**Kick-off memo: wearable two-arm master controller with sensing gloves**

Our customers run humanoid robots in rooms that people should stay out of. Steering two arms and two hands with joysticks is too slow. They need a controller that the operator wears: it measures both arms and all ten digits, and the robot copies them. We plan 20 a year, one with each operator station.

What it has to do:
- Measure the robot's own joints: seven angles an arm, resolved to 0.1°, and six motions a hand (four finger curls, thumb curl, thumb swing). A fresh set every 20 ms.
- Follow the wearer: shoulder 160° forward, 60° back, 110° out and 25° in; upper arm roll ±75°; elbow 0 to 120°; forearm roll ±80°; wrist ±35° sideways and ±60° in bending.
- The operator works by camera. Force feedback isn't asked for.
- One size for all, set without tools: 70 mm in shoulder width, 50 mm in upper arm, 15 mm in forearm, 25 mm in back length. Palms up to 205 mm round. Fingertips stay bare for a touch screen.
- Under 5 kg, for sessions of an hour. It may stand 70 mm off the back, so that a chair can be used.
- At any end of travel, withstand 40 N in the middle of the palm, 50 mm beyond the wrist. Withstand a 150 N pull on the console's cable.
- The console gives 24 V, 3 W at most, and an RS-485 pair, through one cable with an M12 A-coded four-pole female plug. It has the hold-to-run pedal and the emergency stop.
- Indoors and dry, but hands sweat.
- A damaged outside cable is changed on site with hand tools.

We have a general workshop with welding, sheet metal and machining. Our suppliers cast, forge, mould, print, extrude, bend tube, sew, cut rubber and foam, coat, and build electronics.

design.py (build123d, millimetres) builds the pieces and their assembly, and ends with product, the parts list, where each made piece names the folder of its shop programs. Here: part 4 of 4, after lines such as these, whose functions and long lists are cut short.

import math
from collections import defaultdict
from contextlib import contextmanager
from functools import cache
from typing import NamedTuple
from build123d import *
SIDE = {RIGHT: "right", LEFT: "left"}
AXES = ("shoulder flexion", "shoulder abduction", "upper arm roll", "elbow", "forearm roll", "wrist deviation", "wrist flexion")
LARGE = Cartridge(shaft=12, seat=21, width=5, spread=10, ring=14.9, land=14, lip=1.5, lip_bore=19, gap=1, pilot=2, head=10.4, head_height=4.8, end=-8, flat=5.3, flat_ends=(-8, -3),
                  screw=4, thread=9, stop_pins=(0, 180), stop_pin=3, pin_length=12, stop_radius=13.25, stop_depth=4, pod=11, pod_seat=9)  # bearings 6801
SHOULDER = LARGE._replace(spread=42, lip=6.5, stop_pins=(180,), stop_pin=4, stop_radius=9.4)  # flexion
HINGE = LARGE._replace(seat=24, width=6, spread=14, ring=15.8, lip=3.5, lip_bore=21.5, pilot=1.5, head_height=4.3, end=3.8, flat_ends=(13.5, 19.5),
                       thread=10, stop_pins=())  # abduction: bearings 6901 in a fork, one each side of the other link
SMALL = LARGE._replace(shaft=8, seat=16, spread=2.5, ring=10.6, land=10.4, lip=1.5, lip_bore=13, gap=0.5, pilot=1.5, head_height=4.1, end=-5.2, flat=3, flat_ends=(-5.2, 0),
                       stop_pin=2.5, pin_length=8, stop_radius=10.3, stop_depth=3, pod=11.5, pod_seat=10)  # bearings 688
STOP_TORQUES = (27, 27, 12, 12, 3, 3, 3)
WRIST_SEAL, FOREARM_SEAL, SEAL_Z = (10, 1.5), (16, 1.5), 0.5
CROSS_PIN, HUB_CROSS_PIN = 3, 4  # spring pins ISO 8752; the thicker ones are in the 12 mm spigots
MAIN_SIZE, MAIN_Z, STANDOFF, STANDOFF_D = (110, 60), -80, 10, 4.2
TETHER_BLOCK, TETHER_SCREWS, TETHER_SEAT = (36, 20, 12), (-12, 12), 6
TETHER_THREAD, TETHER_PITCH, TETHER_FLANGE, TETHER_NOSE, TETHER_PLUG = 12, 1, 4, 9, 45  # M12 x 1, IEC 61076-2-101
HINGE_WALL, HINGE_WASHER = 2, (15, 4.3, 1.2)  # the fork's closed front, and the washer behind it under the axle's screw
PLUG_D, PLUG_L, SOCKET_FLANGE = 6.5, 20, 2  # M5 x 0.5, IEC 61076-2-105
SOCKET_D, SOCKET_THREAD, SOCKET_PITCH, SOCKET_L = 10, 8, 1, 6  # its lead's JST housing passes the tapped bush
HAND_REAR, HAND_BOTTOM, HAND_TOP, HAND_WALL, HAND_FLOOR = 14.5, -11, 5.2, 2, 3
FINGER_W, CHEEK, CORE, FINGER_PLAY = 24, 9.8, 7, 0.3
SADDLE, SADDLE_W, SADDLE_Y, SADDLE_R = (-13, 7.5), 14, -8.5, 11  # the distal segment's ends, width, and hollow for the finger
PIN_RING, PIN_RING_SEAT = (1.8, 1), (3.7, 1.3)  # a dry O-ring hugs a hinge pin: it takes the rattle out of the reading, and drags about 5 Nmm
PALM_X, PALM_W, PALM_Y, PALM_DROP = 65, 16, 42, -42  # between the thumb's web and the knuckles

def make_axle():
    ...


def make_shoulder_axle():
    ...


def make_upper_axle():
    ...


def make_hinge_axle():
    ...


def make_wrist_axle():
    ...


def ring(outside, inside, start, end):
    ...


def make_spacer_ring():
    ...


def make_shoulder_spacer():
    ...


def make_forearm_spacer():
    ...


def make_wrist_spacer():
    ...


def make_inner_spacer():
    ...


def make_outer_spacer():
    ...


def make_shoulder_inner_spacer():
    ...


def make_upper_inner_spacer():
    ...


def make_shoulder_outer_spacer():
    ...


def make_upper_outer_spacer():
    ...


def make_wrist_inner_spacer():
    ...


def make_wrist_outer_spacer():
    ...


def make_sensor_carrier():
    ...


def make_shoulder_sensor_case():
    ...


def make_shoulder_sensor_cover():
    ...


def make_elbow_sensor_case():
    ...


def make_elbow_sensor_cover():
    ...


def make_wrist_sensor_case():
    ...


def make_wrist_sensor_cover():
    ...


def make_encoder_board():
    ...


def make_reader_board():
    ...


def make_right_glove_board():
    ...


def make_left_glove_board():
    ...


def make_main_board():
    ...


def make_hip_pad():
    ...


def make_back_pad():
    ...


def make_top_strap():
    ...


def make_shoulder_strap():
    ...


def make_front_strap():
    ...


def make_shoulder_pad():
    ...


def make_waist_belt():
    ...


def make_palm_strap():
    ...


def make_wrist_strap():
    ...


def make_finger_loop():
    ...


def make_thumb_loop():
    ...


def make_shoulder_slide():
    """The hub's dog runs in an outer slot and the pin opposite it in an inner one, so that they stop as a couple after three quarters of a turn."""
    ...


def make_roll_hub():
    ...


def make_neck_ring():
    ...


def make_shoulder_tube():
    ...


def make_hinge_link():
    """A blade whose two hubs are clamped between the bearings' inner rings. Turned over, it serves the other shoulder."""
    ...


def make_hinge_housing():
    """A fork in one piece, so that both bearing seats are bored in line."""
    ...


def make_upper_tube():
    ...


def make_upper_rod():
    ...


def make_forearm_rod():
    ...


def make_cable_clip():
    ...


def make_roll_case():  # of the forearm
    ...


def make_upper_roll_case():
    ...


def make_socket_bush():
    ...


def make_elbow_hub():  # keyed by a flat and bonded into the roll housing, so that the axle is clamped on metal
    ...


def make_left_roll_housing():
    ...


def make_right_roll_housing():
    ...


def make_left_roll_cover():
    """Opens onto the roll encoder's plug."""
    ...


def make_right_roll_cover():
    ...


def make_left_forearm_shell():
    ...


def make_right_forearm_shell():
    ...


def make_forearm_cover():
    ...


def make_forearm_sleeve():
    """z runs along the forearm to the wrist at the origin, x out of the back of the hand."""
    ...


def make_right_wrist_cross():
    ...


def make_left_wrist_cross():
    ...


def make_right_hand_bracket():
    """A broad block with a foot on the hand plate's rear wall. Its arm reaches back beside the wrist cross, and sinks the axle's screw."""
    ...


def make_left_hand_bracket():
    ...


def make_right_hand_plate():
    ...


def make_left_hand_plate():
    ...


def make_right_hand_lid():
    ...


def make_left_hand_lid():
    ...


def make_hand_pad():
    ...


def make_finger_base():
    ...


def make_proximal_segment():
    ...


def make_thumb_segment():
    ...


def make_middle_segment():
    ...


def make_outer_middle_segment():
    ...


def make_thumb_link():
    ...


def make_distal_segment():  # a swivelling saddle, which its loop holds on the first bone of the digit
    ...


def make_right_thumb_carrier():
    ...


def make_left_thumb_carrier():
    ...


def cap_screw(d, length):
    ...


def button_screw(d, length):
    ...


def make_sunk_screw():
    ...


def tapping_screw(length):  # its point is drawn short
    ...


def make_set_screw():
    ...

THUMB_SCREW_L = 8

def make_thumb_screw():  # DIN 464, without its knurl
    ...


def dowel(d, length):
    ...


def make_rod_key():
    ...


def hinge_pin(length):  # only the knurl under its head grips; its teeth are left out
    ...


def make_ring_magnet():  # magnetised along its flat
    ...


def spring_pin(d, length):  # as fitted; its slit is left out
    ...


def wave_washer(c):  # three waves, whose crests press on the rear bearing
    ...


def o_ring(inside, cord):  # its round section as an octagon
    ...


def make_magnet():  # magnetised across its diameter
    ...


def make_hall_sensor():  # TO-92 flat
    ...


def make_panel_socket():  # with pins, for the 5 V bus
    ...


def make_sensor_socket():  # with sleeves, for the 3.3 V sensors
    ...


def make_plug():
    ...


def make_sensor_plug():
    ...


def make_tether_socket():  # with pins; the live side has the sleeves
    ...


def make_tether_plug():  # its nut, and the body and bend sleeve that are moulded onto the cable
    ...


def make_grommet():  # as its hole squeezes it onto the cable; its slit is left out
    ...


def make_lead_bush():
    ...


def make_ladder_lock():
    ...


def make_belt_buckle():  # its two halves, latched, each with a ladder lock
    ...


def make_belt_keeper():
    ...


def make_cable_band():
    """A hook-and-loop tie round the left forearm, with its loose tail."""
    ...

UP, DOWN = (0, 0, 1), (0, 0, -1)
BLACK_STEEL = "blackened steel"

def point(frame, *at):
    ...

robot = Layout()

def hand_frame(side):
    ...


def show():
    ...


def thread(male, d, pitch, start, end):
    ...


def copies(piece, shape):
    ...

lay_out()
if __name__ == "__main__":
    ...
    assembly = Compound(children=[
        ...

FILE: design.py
        *copies("Back pad", make_back_pad()),  # Back pad
        *copies("Hip pad", make_hip_pad()),  # Hip pad
        *copies("Waist belt", make_waist_belt()),  # Waist belt
        *copies("Shoulder strap", make_shoulder_strap()),  # Shoulder strap
        *copies("Top strap", make_top_strap()),  # Top strap
        *copies("Front strap", make_front_strap()),  # Front strap
        *copies("Shoulder pad", make_shoulder_pad()),  # Shoulder pad
        *copies("Shoulder slide", make_shoulder_slide()),  # Shoulder slide
        *copies("Roll hub", make_roll_hub()),  # Roll hub
        *copies("Neck ring", make_neck_ring()),  # Neck ring
        *copies("Shoulder tube", make_shoulder_tube()),  # Shoulder tube
        *copies("Hinge link", make_hinge_link()),  # Hinge link
        *copies("Hinge housing", make_hinge_housing()),  # Hinge housing
        *copies("Shoulder sensor case", make_shoulder_sensor_case()),  # Shoulder sensor case
        *copies("Shoulder sensor cover", make_shoulder_sensor_cover()),  # Shoulder sensor cover
        *copies("Upper tube", make_upper_tube()),  # Upper tube
        *copies("Cable clip", make_cable_clip()),  # Cable clip
        *copies("Upper rod", make_upper_rod()),  # Upper rod
        *copies("Roll case", make_roll_case()),  # Roll case
        *copies("Upper roll case", make_upper_roll_case()),  # Upper roll case
        *copies("Elbow hub", make_elbow_hub()),  # Elbow hub
        *copies("Sensor carrier", make_sensor_carrier()),  # Sensor carrier
        *copies("Right roll housing", make_right_roll_housing()),  # Right roll housing
        *copies("Left roll housing", make_left_roll_housing()),  # Left roll housing
        *copies("Right roll cover", make_right_roll_cover()),  # Right roll cover
        *copies("Left roll cover", make_left_roll_cover()),  # Left roll cover
        *copies("Right forearm shell", make_right_forearm_shell()),  # Right forearm shell
        *copies("Left forearm shell", make_left_forearm_shell()),  # Left forearm shell
        *copies("Socket bush", make_socket_bush()),  # Socket bush
        *copies("Forearm cover", make_forearm_cover()),  # Forearm cover
        *copies("Elbow sensor case", make_elbow_sensor_case()),  # Elbow sensor case
        *copies("Elbow sensor cover", make_elbow_sensor_cover()),  # Elbow sensor cover
        *copies("Forearm rod", make_forearm_rod()),  # Forearm rod
        *copies("Forearm sleeve", make_forearm_sleeve()),  # Forearm sleeve
        *copies("Right wrist cross", make_right_wrist_cross()),  # Right wrist cross
        *copies("Left wrist cross", make_left_wrist_cross()),  # Left wrist cross
        *copies("Wrist sensor case", make_wrist_sensor_case()),  # Wrist sensor case
        *copies("Wrist sensor cover", make_wrist_sensor_cover()),  # Wrist sensor cover
        *copies("Right hand bracket", make_right_hand_bracket()),  # Right hand bracket
        *copies("Left hand bracket", make_left_hand_bracket()),  # Left hand bracket
        *copies("Axle", make_axle()),  # Axle
        *copies("Shoulder axle", make_shoulder_axle()),  # Shoulder axle
        *copies("Upper axle", make_upper_axle()),  # Upper axle
        *copies("Hinge axle", make_hinge_axle()),  # Hinge axle
        *copies("Wrist axle", make_wrist_axle()),  # Wrist axle
        *copies("Spacer ring", make_spacer_ring()),  # Spacer ring
        *copies("Shoulder spacer", make_shoulder_spacer()),  # Shoulder spacer
        *copies("Forearm spacer", make_forearm_spacer()),  # Forearm spacer
        *copies("Wrist spacer", make_wrist_spacer()),  # Wrist spacer
        *copies("Inner spacer", make_inner_spacer()),  # Inner spacer
        *copies("Outer spacer", make_outer_spacer()),  # Outer spacer
        *copies("Shoulder inner spacer", make_shoulder_inner_spacer()),  # Shoulder inner spacer
        *copies("Shoulder outer spacer", make_shoulder_outer_spacer()),  # Shoulder outer spacer
        *copies("Upper inner spacer", make_upper_inner_spacer()),  # Upper inner spacer
        *copies("Upper outer spacer", make_upper_outer_spacer()),  # Upper outer spacer
        *copies("Wrist inner spacer", make_wrist_inner_spacer()),  # Wrist inner spacer
        *copies("Wrist outer spacer", make_wrist_outer_spacer()),  # Wrist outer spacer
        *copies("Right hand plate", make_right_hand_plate()),  # Right hand plate
        *copies("Left hand plate", make_left_hand_plate()),  # Left hand plate
        *copies("Right hand lid", make_right_hand_lid()),  # Right hand lid
        *copies("Left hand lid", make_left_hand_lid()),  # Left hand lid
        *copies("Hand pad", make_hand_pad()),  # Hand pad
        *copies("Palm strap", make_palm_strap()),  # Palm strap
        *copies("Wrist strap", make_wrist_strap()),  # Wrist strap
        *copies("Finger base", make_finger_base()),  # Finger base
        *copies("Proximal segment", make_proximal_segment()),  # Proximal segment
        *copies("Middle segment", make_middle_segment()),  # Middle segment
        *copies("Outer middle segment", make_outer_middle_segment()),  # Outer middle segment
        *copies("Distal segment", make_distal_segment()),  # Distal segment
        *copies("Thumb segment", make_thumb_segment()),  # Thumb segment
        *copies("Thumb link", make_thumb_link()),  # Thumb link
        *copies("Right thumb carrier", make_right_thumb_carrier()),  # Right thumb carrier
        *copies("Left thumb carrier", make_left_thumb_carrier()),  # Left thumb carrier
        *copies("Finger loop", make_finger_loop()),  # Finger loop
        *copies("Thumb loop", make_thumb_loop()),  # Thumb loop
        *copies("Encoder board", make_encoder_board()),  # Encoder board
        *copies("Reader board", make_reader_board()),  # Reader board
        *copies("Right glove board", make_right_glove_board()),  # Right glove board
        *copies("Left glove board", make_left_glove_board()),  # Left glove board
        *copies("Main board", make_main_board()),  # Main board
        *copies("Bearing outer ring", ring(LARGE.seat, LARGE.ring + 0.4, 0, LARGE.width)),  # Bearing outer ring
        *copies("Bearing inner ring", ring(LARGE.ring, LARGE.shaft, 0, LARGE.width)),  # Bearing inner ring
        *copies("Hinge bearing outer ring", ring(HINGE.seat, HINGE.ring + 0.4, 0, HINGE.width)),  # Hinge bearing outer ring
        *copies("Hinge bearing inner ring", ring(HINGE.ring, HINGE.shaft, 0, HINGE.width)),  # Hinge bearing inner ring
        *copies("Wrist bearing outer ring", ring(SMALL.seat, SMALL.ring + 0.4, 0, SMALL.width)),  # Wrist bearing outer ring
        *copies("Wrist bearing inner ring", ring(SMALL.ring, SMALL.shaft, 0, SMALL.width)),  # Wrist bearing inner ring
        *copies("Wave washer", wave_washer(LARGE)),  # Wave washer
        *copies("Wrist wave washer", wave_washer(SMALL)),  # Wrist wave washer
        *copies("Forearm seal", o_ring(*FOREARM_SEAL)),  # Forearm seal
        *copies("Wrist seal", o_ring(*WRIST_SEAL)),  # Wrist seal
        *copies("Pin ring", o_ring(*PIN_RING)),  # Pin ring
        *copies("Magnet", make_magnet()),  # Magnet
        *copies("Ring magnet", make_ring_magnet()),  # Ring magnet
        *copies("Hall sensor", make_hall_sensor()),  # Hall sensor
        *copies("Panel socket", make_panel_socket()),  # Panel socket
        *copies("Plug", make_plug()),  # Plug
        *copies("Sensor socket", make_sensor_socket()),  # Sensor socket
        *copies("Sensor plug", make_sensor_plug()),  # Sensor plug
        *copies("Tether socket", make_tether_socket()),  # Tether socket
        *copies("Tether plug", make_tether_plug()),  # Tether plug
        *copies("Grommet", make_grommet()),  # Grommet
        *copies("Lead bush", make_lead_bush()),  # Lead bush
        *copies("Ladder lock", make_ladder_lock()),  # Ladder lock
        *copies("Belt buckle", make_belt_buckle()),  # Belt buckle
        *copies("Belt keeper", make_belt_keeper()),  # Belt keeper
        *copies("Thumb screw", make_thumb_screw()),  # Thumb screw
        *copies("Standoff", ring(STANDOFF_D, 3, 0, STANDOFF)),  # Standoff
        *copies("Insert", ring(4, 3, -5, 0)),  # Insert
        *copies("Set screw", make_set_screw()),  # Set screw
        *copies("Axle screw M4x10", button_screw(4, 10)),  # Axle screw M4x10
        *copies("Axle screw M4x8", button_screw(4, 8)),  # Axle screw M4x8
        *copies("Button screw M4x10", button_screw(4, 10)),  # Button screw M4x10
        *copies("Button screw M3x10", button_screw(3, 10)),  # Button screw M3x10
        *copies("Countersunk screw M3x8", make_sunk_screw()),  # Countersunk screw M3x8
        *copies("Cap screw M4x10", cap_screw(4, 10)),  # Cap screw M4x10
        *copies("Cap screw M3x25", cap_screw(3, 25)),  # Cap screw M3x25
        *copies("Cap screw M2x6", cap_screw(2, 6)),  # Cap screw M2x6
        *copies("Cap screw M2x14", cap_screw(2, 14)),  # Cap screw M2x14
        *copies("Tapping screw 2.2x6.5", tapping_screw(6.5)),  # Tapping screw 2.2x6.5
        *copies("Tapping screw 2.2x9.5", tapping_screw(9.5)),  # Tapping screw 2.2x9.5
        *copies("Tapping screw 2.2x13", tapping_screw(13)),  # Tapping screw 2.2x13
        *copies("Tapping screw 2.2x16", tapping_screw(16)),  # Tapping screw 2.2x16
        *copies("Hinge pin 2x24", hinge_pin(FINGER_W)),  # Hinge pin 2x24
        *copies("Hinge pin 2x14", hinge_pin(SADDLE_W)),  # Hinge pin 2x14
        *copies("Stop pin", dowel(LARGE.stop_pin, LARGE.pin_length)),  # Stop pin
        *copies("Roll stop pin", dowel(SHOULDER.stop_pin, SHOULDER.pin_length)),  # Roll stop pin
        *copies("Wrist stop pin", dowel(SMALL.stop_pin, SMALL.pin_length)),  # Wrist stop pin
        *copies("Rod key", make_rod_key()),  # Rod key
        *copies("Spring pin 4x16", spring_pin(HUB_CROSS_PIN, 16)),  # Spring pin 4x16
        *copies("Spring pin 3x20", spring_pin(CROSS_PIN, 20)),  # Spring pin 3x20
        *copies("Spring pin 3x30", spring_pin(CROSS_PIN, 30)),  # Spring pin 3x30
        *copies("Wide washer", ring(12, 4.3, 0, 1)),  # Wide washer
        *copies("Hinge washer", ring(*HINGE_WASHER[:2], 0, HINGE_WASHER[2])),  # Hinge washer
        *copies("Cable band", make_cable_band()),  # Cable band
    ])

    product = {
        "name": "Wearable two-arm master controller with sensing gloves",
        "yearly": 20,
        "pieces": {
            "Yoke": {"folder": "yoke", "material": "aluminium 6061-T6", "finish": "white paint"},
            "Nut plate": {"folder": "nut_plate", "material": "stainless steel 304", "finish": "stainless steel"},
            "Back plate": {"folder": "back_plate", "material": "aluminium 5052-H32", "finish": "white paint"},
            "Case frame": {"folder": "case_frame", "material": "PA12", "finish": "white plastic"},
            "Case lid": {"folder": "case_lid", "material": "PA12", "finish": "white plastic"},
            "Tether block": {"folder": "tether_block", "material": "aluminium 6061-T6", "finish": "aluminium"},
            "Spine clamp": {"folder": "spine_clamp", "material": "aluminium 6061-T6", "finish": "black anodised"},
            "Spine": {"folder": "spine", "material": "stainless steel 304", "finish": "stainless steel"},
            "Hip plate": {"folder": "hip_plate", "material": "PA12", "finish": "black plastic"},
            "Back pad": {"folder": "back_pad", "material": "foam", "finish": "black foam"},
            "Hip pad": {"folder": "hip_pad", "material": "foam", "finish": "black foam"},
            "Waist belt": {"folder": "waist_belt", "material": "fabric", "finish": "black fabric"},
            "Shoulder strap": {"folder": "shoulder_strap", "material": "fabric", "finish": "black fabric"},
            "Top strap": {"folder": "top_strap", "material": "fabric", "finish": "black fabric"},
            "Front strap": {"folder": "front_strap", "material": "fabric", "finish": "black fabric"},
            "Shoulder pad": {"folder": "shoulder_pad", "material": "felt", "finish": "black fabric"},
            "Shoulder slide": {"folder": "shoulder_slide", "material": "aluminium 6061-T6", "finish": "black anodised"},
            "Roll hub": {"folder": "roll_hub", "material": "aluminium 7075-T6", "finish": "black anodised"},
            "Neck ring": {"folder": "neck_ring", "material": "aluminium 6061-T6", "finish": "aluminium"},
            "Shoulder tube": {"folder": "shoulder_tube", "material": "aluminium 6061-T6", "finish": "black anodised"},
            "Hinge link": {"folder": "hinge_link", "material": "aluminium 6061-T6", "finish": "white paint"},
            "Hinge housing": {"folder": "hinge_housing", "material": "aluminium 6061-T6", "finish": "white paint"},
            "Shoulder sensor case": {"folder": "shoulder_sensor_case", "material": "PA12", "finish": "white plastic"},
            "Shoulder sensor cover": {"folder": "shoulder_sensor_cover", "material": "PA12", "finish": "white plastic"},
            "Upper tube": {"folder": "upper_tube", "material": "aluminium 6061-T6", "finish": "black anodised"},
            "Cable clip": {"folder": "cable_clip", "material": "PA12", "finish": "white plastic"},
            "Upper rod": {"folder": "upper_rod", "material": "stainless steel 304", "finish": "stainless steel"},
            "Roll case": {"folder": "roll_case", "material": "aluminium 6061-T6", "finish": "aluminium"},
            "Upper roll case": {"folder": "upper_roll_case", "material": "aluminium 6061-T6", "finish": "black anodised"},
            "Elbow hub": {"folder": "elbow_hub", "material": "aluminium 6061-T6", "finish": "aluminium"},
            "Sensor carrier": {"folder": "sensor_carrier", "material": "PA12", "finish": "white plastic"},
            "Right roll housing": {"folder": "right_roll_housing", "material": "PA12", "finish": "white plastic"},
            "Left roll housing": {"folder": "left_roll_housing", "material": "PA12", "finish": "white plastic"},
            "Right roll cover": {"folder": "right_roll_cover", "material": "PA12", "finish": "white plastic"},
            "Left roll cover": {"folder": "left_roll_cover", "material": "PA12", "finish": "white plastic"},
            "Right forearm shell": {"folder": "right_forearm_shell", "material": "PA12", "finish": "white plastic"},
            "Left forearm shell": {"folder": "left_forearm_shell", "material": "PA12", "finish": "white plastic"},
            "Socket bush": {"folder": "socket_bush", "material": "brass C360", "finish": "brass"},
            "Forearm cover": {"folder": "forearm_cover", "material": "PA12", "finish": "white plastic"},
            "Elbow sensor case": {"folder": "elbow_sensor_case", "material": "PA12", "finish": "white plastic"},
            "Elbow sensor cover": {"folder": "elbow_sensor_cover", "material": "PA12", "finish": "white plastic"},
            "Forearm rod": {"folder": "forearm_rod", "material": "stainless steel 304", "finish": "stainless steel"},
            "Forearm sleeve": {"folder": "forearm_sleeve", "material": "aluminium 6061-T6", "finish": "black anodised"},
            "Right wrist cross": {"folder": "right_wrist_cross", "material": "aluminium 6061-T6", "finish": "black anodised"},
            "Left wrist cross": {"folder": "left_wrist_cross", "material": "aluminium 6061-T6", "finish": "black anodised"},
            "Wrist sensor case": {"folder": "wrist_sensor_case", "material": "PA12", "finish": "white plastic"},
            "Wrist sensor cover": {"folder": "wrist_sensor_cover", "material": "PA12", "finish": "white plastic"},
            "Right hand bracket": {"folder": "right_hand_bracket", "material": "aluminium 6061-T6", "finish": "white paint"},
            "Left hand bracket": {"folder": "left_hand_bracket", "material": "aluminium 6061-T6", "finish": "white paint"},
            "Axle": {"folder": "axle", "material": "aluminium 7075-T6", "finish": "aluminium"},
            "Shoulder axle": {"folder": "shoulder_axle", "material": "aluminium 7075-T6", "finish": "aluminium"},
            "Upper axle": {"folder": "upper_axle", "material": "aluminium 7075-T6", "finish": "aluminium"},
            "Hinge axle": {"folder": "hinge_axle", "material": "aluminium 7075-T6", "finish": "aluminium"},
            "Wrist axle": {"folder": "wrist_axle", "material": "stainless steel 303", "finish": "stainless steel"},
            "Spacer ring": {"folder": "spacer_ring", "material": "aluminium 6061-T6", "finish": "aluminium"},
            "Shoulder spacer": {"folder": "shoulder_spacer", "material": "aluminium 6061-T6", "finish": "aluminium"},
            "Forearm spacer": {"folder": "forearm_spacer", "material": "aluminium 6061-T6", "finish": "aluminium"},
            "Wrist spacer": {"folder": "wrist_spacer", "material": "aluminium 6061-T6", "finish": "aluminium"},
            "Inner spacer": {"folder": "inner_spacer", "material": "aluminium 6061-T6", "finish": "aluminium"},
            "Outer spacer": {"folder": "outer_spacer", "material": "aluminium 6061-T6", "finish": "aluminium"},
            "Shoulder inner spacer": {"folder": "shoulder_inner_spacer", "material": "aluminium 6061-T6", "finish": "aluminium"},
            "Shoulder outer spacer": {"folder": "shoulder_outer_spacer", "material": "aluminium 6061-T6", "finish": "aluminium"},
            "Upper inner spacer": {"folder": "upper_inner_spacer", "material": "aluminium 6061-T6", "finish": "aluminium"},
            "Upper outer spacer": {"folder": "upper_outer_spacer", "material": "aluminium 6061-T6", "finish": "aluminium"},
            "Wrist inner spacer": {"folder": "wrist_inner_spacer", "material": "aluminium 6061-T6", "finish": "aluminium"},
            "Wrist outer spacer": {"folder": "wrist_outer_spacer", "material": "aluminium 6061-T6", "finish": "aluminium"},
            "Right hand plate": {"folder": "right_hand_plate", "material": "PA12", "finish": "white plastic"},
            "Left hand plate": {"folder": "left_hand_plate", "material": "PA12", "finish": "white plastic"},
            "Right hand lid": {"folder": "right_hand_lid", "material": "PA12", "finish": "white plastic"},
            "Left hand lid": {"folder": "left_hand_lid", "material": "PA12", "finish": "white plastic"},
            "Hand pad": {"folder": "hand_pad", "material": "foam", "finish": "black foam"},
            "Palm strap": {"folder": "palm_strap", "material": "fabric", "finish": "black fabric"},
            "Wrist strap": {"folder": "wrist_strap", "material": "fabric", "finish": "black fabric"},
            "Finger base": {"folder": "finger_base", "material": "PA12", "finish": "white plastic"},
            "Proximal segment": {"folder": "proximal_segment", "material": "PA12", "finish": "white plastic"},
            "Middle segment": {"folder": "middle_segment", "material": "PA12", "finish": "white plastic"},
            "Outer middle segment": {"folder": "outer_middle_segment", "material": "PA12", "finish": "white plastic"},
            "Distal segment": {"folder": "distal_segment", "material": "PA12", "finish": "white plastic"},
            "Thumb segment": {"folder": "thumb_segment", "material": "PA12", "finish": "white plastic"},
            "Thumb link": {"folder": "thumb_link", "material": "PA12", "finish": "white plastic"},
            "Right thumb carrier": {"folder": "right_thumb_carrier", "material": "PA12", "finish": "white plastic"},
            "Left thumb carrier": {"folder": "left_thumb_carrier", "material": "PA12", "finish": "white plastic"},
            "Finger loop": {"folder": "finger_loop", "material": "fabric", "finish": "black fabric"},
            "Thumb loop": {"folder": "thumb_loop", "material": "fabric", "finish": "black fabric"},
            "Encoder board": {"folder": "encoder_board", "material": "FR4", "finish": "green plastic"},
            "Reader board": {"folder": "reader_board", "material": "FR4", "finish": "green plastic"},
            "Right glove board": {"folder": "right_glove_board", "material": "FR4", "finish": "green plastic"},
            "Left glove board": {"folder": "left_glove_board", "material": "FR4", "finish": "green plastic"},
            "Main board": {"folder": "main_board", "material": "FR4", "finish": "green plastic"},
            "Bearing outer ring": {"bought": "BEARING 6801"},
            "Bearing inner ring": {"bought": "BEARING 6801"},
            "Hinge bearing outer ring": {"bought": "BEARING 6901"},
            "Hinge bearing inner ring": {"bought": "BEARING 6901"},
            "Wrist bearing outer ring": {"bought": "BEARING 688"},
            "Wrist bearing inner ring": {"bought": "BEARING 688"},
            "Wave washer": {"bought": "wave spring washer for a 21 mm bearing, 0.2 thick, 2.2 high when free, 20 N at 1.2", "material": "stainless spring steel 301", "finish": "steel", "grams": 0.1, "flexible": True},
            "Wrist wave washer": {"bought": "wave spring washer for a 16 mm bearing, 0.2 thick, 2.2 high when free, 20 N at 1.2", "material": "stainless spring steel 301", "finish": "steel", "grams": 0.1, "flexible": True},
            "Forearm seal": {"bought": "ORING 16x1.5"},
            "Wrist seal": {"bought": "ORING 10x1.5"},
            "Pin ring": {"bought": "ORING 1.8x1"},
            "Magnet": {"bought": "MAGNET 6x2.5"},
            "Ring magnet": {"bought": "sensor ring magnet 6x2.4x2 with a flat, magnetised across its diameter", "material": "neodymium", "finish": "nickel", "grams": 0.4},
            "Hall sensor": {"bought": "linear Hall sensor DRV5055A1 TO-92, 3.3 V 6 mA", "material": "epoxy", "finish": "black plastic", "grams": 0.1},
            "Panel socket": {"bought": "M5 panel connector, male, 4 poles, 1 A, M8x1 mounting thread, with leads", "material": "brass", "finish": "nickel", "grams": 3,
                             "threads": [thread(True, SOCKET_THREAD, SOCKET_PITCH, 0, -SOCKET_L), thread(True, 5, 0.5, SOCKET_FLANGE, SOCKET_FLANGE + 4)]},
            "Plug": {"bought": "M5 cable plug, female, 4 poles, 1 A, screened", "material": "brass", "finish": "nickel", "grams": 3, "threads": [thread(False, 5, 0.5, 0, 4.5)]},
            "Sensor socket": {"bought": "M5 panel connector, female, 4 poles, 1 A, M8x1 mounting thread, with leads", "material": "brass", "finish": "nickel", "grams": 3,
                              "threads": [thread(True, SOCKET_THREAD, SOCKET_PITCH, 0, -SOCKET_L), thread(False, 5, 0.5, SOCKET_FLANGE, SOCKET_FLANGE - 4.5)]},
            "Sensor plug": {"bought": "M5 cable plug, male, 4 poles, 1 A, screened", "material": "brass", "finish": "nickel", "grams": 3, "threads": [thread(True, 5, 0.5, 0, -4)]},
            "Tether socket": {"bought": "M12 panel connector, male, A-coded, 4 poles, 4 A, M12x1 mounting thread, with leads", "material": "brass", "finish": "nickel", "grams": 14,
                              "threads": [thread(True, TETHER_THREAD, TETHER_PITCH, 0, -TETHER_BLOCK[2]),
                                          thread(True, TETHER_THREAD, TETHER_PITCH, TETHER_FLANGE, TETHER_FLANGE + TETHER_NOSE)]},
            "Tether plug": {"bought": "M12 cable plug, female, A-coded, 4 poles, 4 A, screened, moulded on with a bend sleeve", "material": "PA6", "finish": "black plastic", "grams": 14,
                            "threads": [thread(False, TETHER_THREAD, TETHER_PITCH, 0, TETHER_NOSE)]},
            "Grommet": {"bought": "slit strain relief grommet for 3.8 mm cable, 7 mm hole", "material": "rubber", "finish": "black rubber", "grams": 0.2},
            "Lead bush": {"bought": "open grommet for a 12 mm hole", "material": "rubber", "finish": "black rubber", "grams": 0.5},
            "Ladder lock": {"bought": "ladder lock buckle 30 mm", "material": "acetal (POM)", "finish": "black plastic", "grams": 4},
            "Belt buckle": {"bought": "dual-adjust side-release buckle 38 mm", "material": "acetal (POM)", "finish": "black plastic", "grams": 18},
            "Belt keeper": {"bought": "elastic webbing keeper 38 mm", "material": "fabric", "finish": "black fabric", "grams": 1},
            "Thumb screw": {"bought": "knurled thumb screw DIN 464 M4x8", "material": "steel", "finish": BLACK_STEEL, "grams": 8, "threads": [thread(True, 4, 0.7, 0, -THUMB_SCREW_L)]},
            "Standoff": {"bought": "STANDOFF M3x10"},
            "Insert": {"bought": "INSERT M3x5"},
            "Set screw": {"bought": "ISO4026 M3x8", "finish": BLACK_STEEL},
            "Axle screw M4x10": {"bought": "ISO7380 M4x10", "finish": "stainless steel"},
            "Axle screw M4x8": {"bought": "ISO7380 M4x8", "finish": "stainless steel"},
            "Button screw M4x10": {"bought": "ISO7380 M4x10", "finish": BLACK_STEEL},
            "Button screw M3x10": {"bought": "ISO7380 M3x10", "finish": BLACK_STEEL},
            "Countersunk screw M3x8": {"bought": "ISO10642 M3x8", "finish": "stainless steel"},
            "Cap screw M4x10": {"bought": "ISO4762 M4x10", "finish": "stainless steel"},
            "Cap screw M3x25": {"bought": "ISO4762 M3x25", "finish": BLACK_STEEL},
            "Cap screw M2x6": {"bought": "ISO4762 M2x6", "finish": "stainless steel"},
            "Cap screw M2x14": {"bought": "ISO4762 M2x14", "finish": "stainless steel"},
            "Tapping screw 2.2x6.5": {"bought": "TAPPING 2.2x6.5", "finish": "stainless steel"},
            "Tapping screw 2.2x9.5": {"bought": "TAPPING 2.2x9.5", "finish": "stainless steel"},
            "Tapping screw 2.2x13": {"bought": "TAPPING 2.2x13", "finish": BLACK_STEEL},
            "Tapping screw 2.2x16": {"bought": "TAPPING 2.2x16", "finish": "stainless steel"},
            "Hinge pin 2x24": {"bought": "headed pin 2x24, knurled under the head, for plastic hinges", "material": "stainless steel", "finish": BLACK_STEEL, "grams": 0.6},
            "Hinge pin 2x14": {"bought": "headed pin 2x14, knurled under the head, for plastic hinges", "material": "stainless steel", "finish": BLACK_STEEL, "grams": 0.4},
            "Stop pin": {"bought": "hardened dowel pin ISO 8734 3x12", "material": "bearing steel 100Cr6", "finish": "steel", "grams": 0.67},
            "Roll stop pin": {"bought": "hardened dowel pin ISO 8734 4x12", "material": "bearing steel 100Cr6", "finish": "steel", "grams": 1.2},
            "Wrist stop pin": {"bought": "hardened dowel pin ISO 8734 2.5x8", "material": "bearing steel 100Cr6", "finish": "steel", "grams": 0.3},
            "Rod key": {"bought": "parallel key DIN 6885 A 4x4x16", "material": "steel", "finish": "steel", "grams": 1.9},
            "Spring pin 4x16": {"bought": "slotted spring pin ISO 8752 4x16", "material": "spring steel", "finish": BLACK_STEEL, "grams": 1},
            "Spring pin 3x20": {"bought": "slotted spring pin ISO 8752 3x20", "material": "spring steel", "finish": BLACK_STEEL, "grams": 0.7},
            "Spring pin 3x30": {"bought": "slotted spring pin ISO 8752 3x30", "material": "spring steel", "finish": BLACK_STEEL, "grams": 1.1},
            "Wide washer": {"bought": "wide washer DIN 9021 M4", "material": "stainless steel", "finish": "stainless steel", "grams": 0.8},
            "Hinge washer": {"bought": "fender washer 4.3x15x1.2", "material": "stainless steel", "finish": "stainless steel", "grams": 1.5},
            "Cable band": {"bought": "hook-and-loop cable tie 12 x 200", "material": "fabric", "finish": "black fabric", "grams": 1},
        },
        "bodies": dict(robot.bodies),
        # Axle screws and set screws take a medium thread locker. Dowel pins, magnets and outer rings are bonded with retaining compound, or with epoxy in nylon.
        "joins": robot.joins,
        "joints": robot.joints,
        "stops": robot.stops,
        "slings": robot.slings,
        "drives": [],
        "harnesses": robot.harnesses,
        "order": robot.order,
        "show": show(),
        "tools": [{"on": f"{name.capitalize()} hand plate-1", "at": point(hand_frame(side), PALM_X, 0, HAND_BOTTOM), "payload_kg": 0} for side, name in SIDE.items()],
        "stands": False,
        "mounted": ["Back plate-1"],  # it is worn, and hangs by its straps and belt
        "spec": {"grams": 4200, "volts": 24, "watts": 3,
                 "loads": [*({"joint": f"right {axis}", "newton_metres": torque} for axis, torque in zip(AXES, STOP_TORQUES)),
                           {"on": "Tether plug-1", "newtons": 150, "way": list(DOWN)}]},
    }
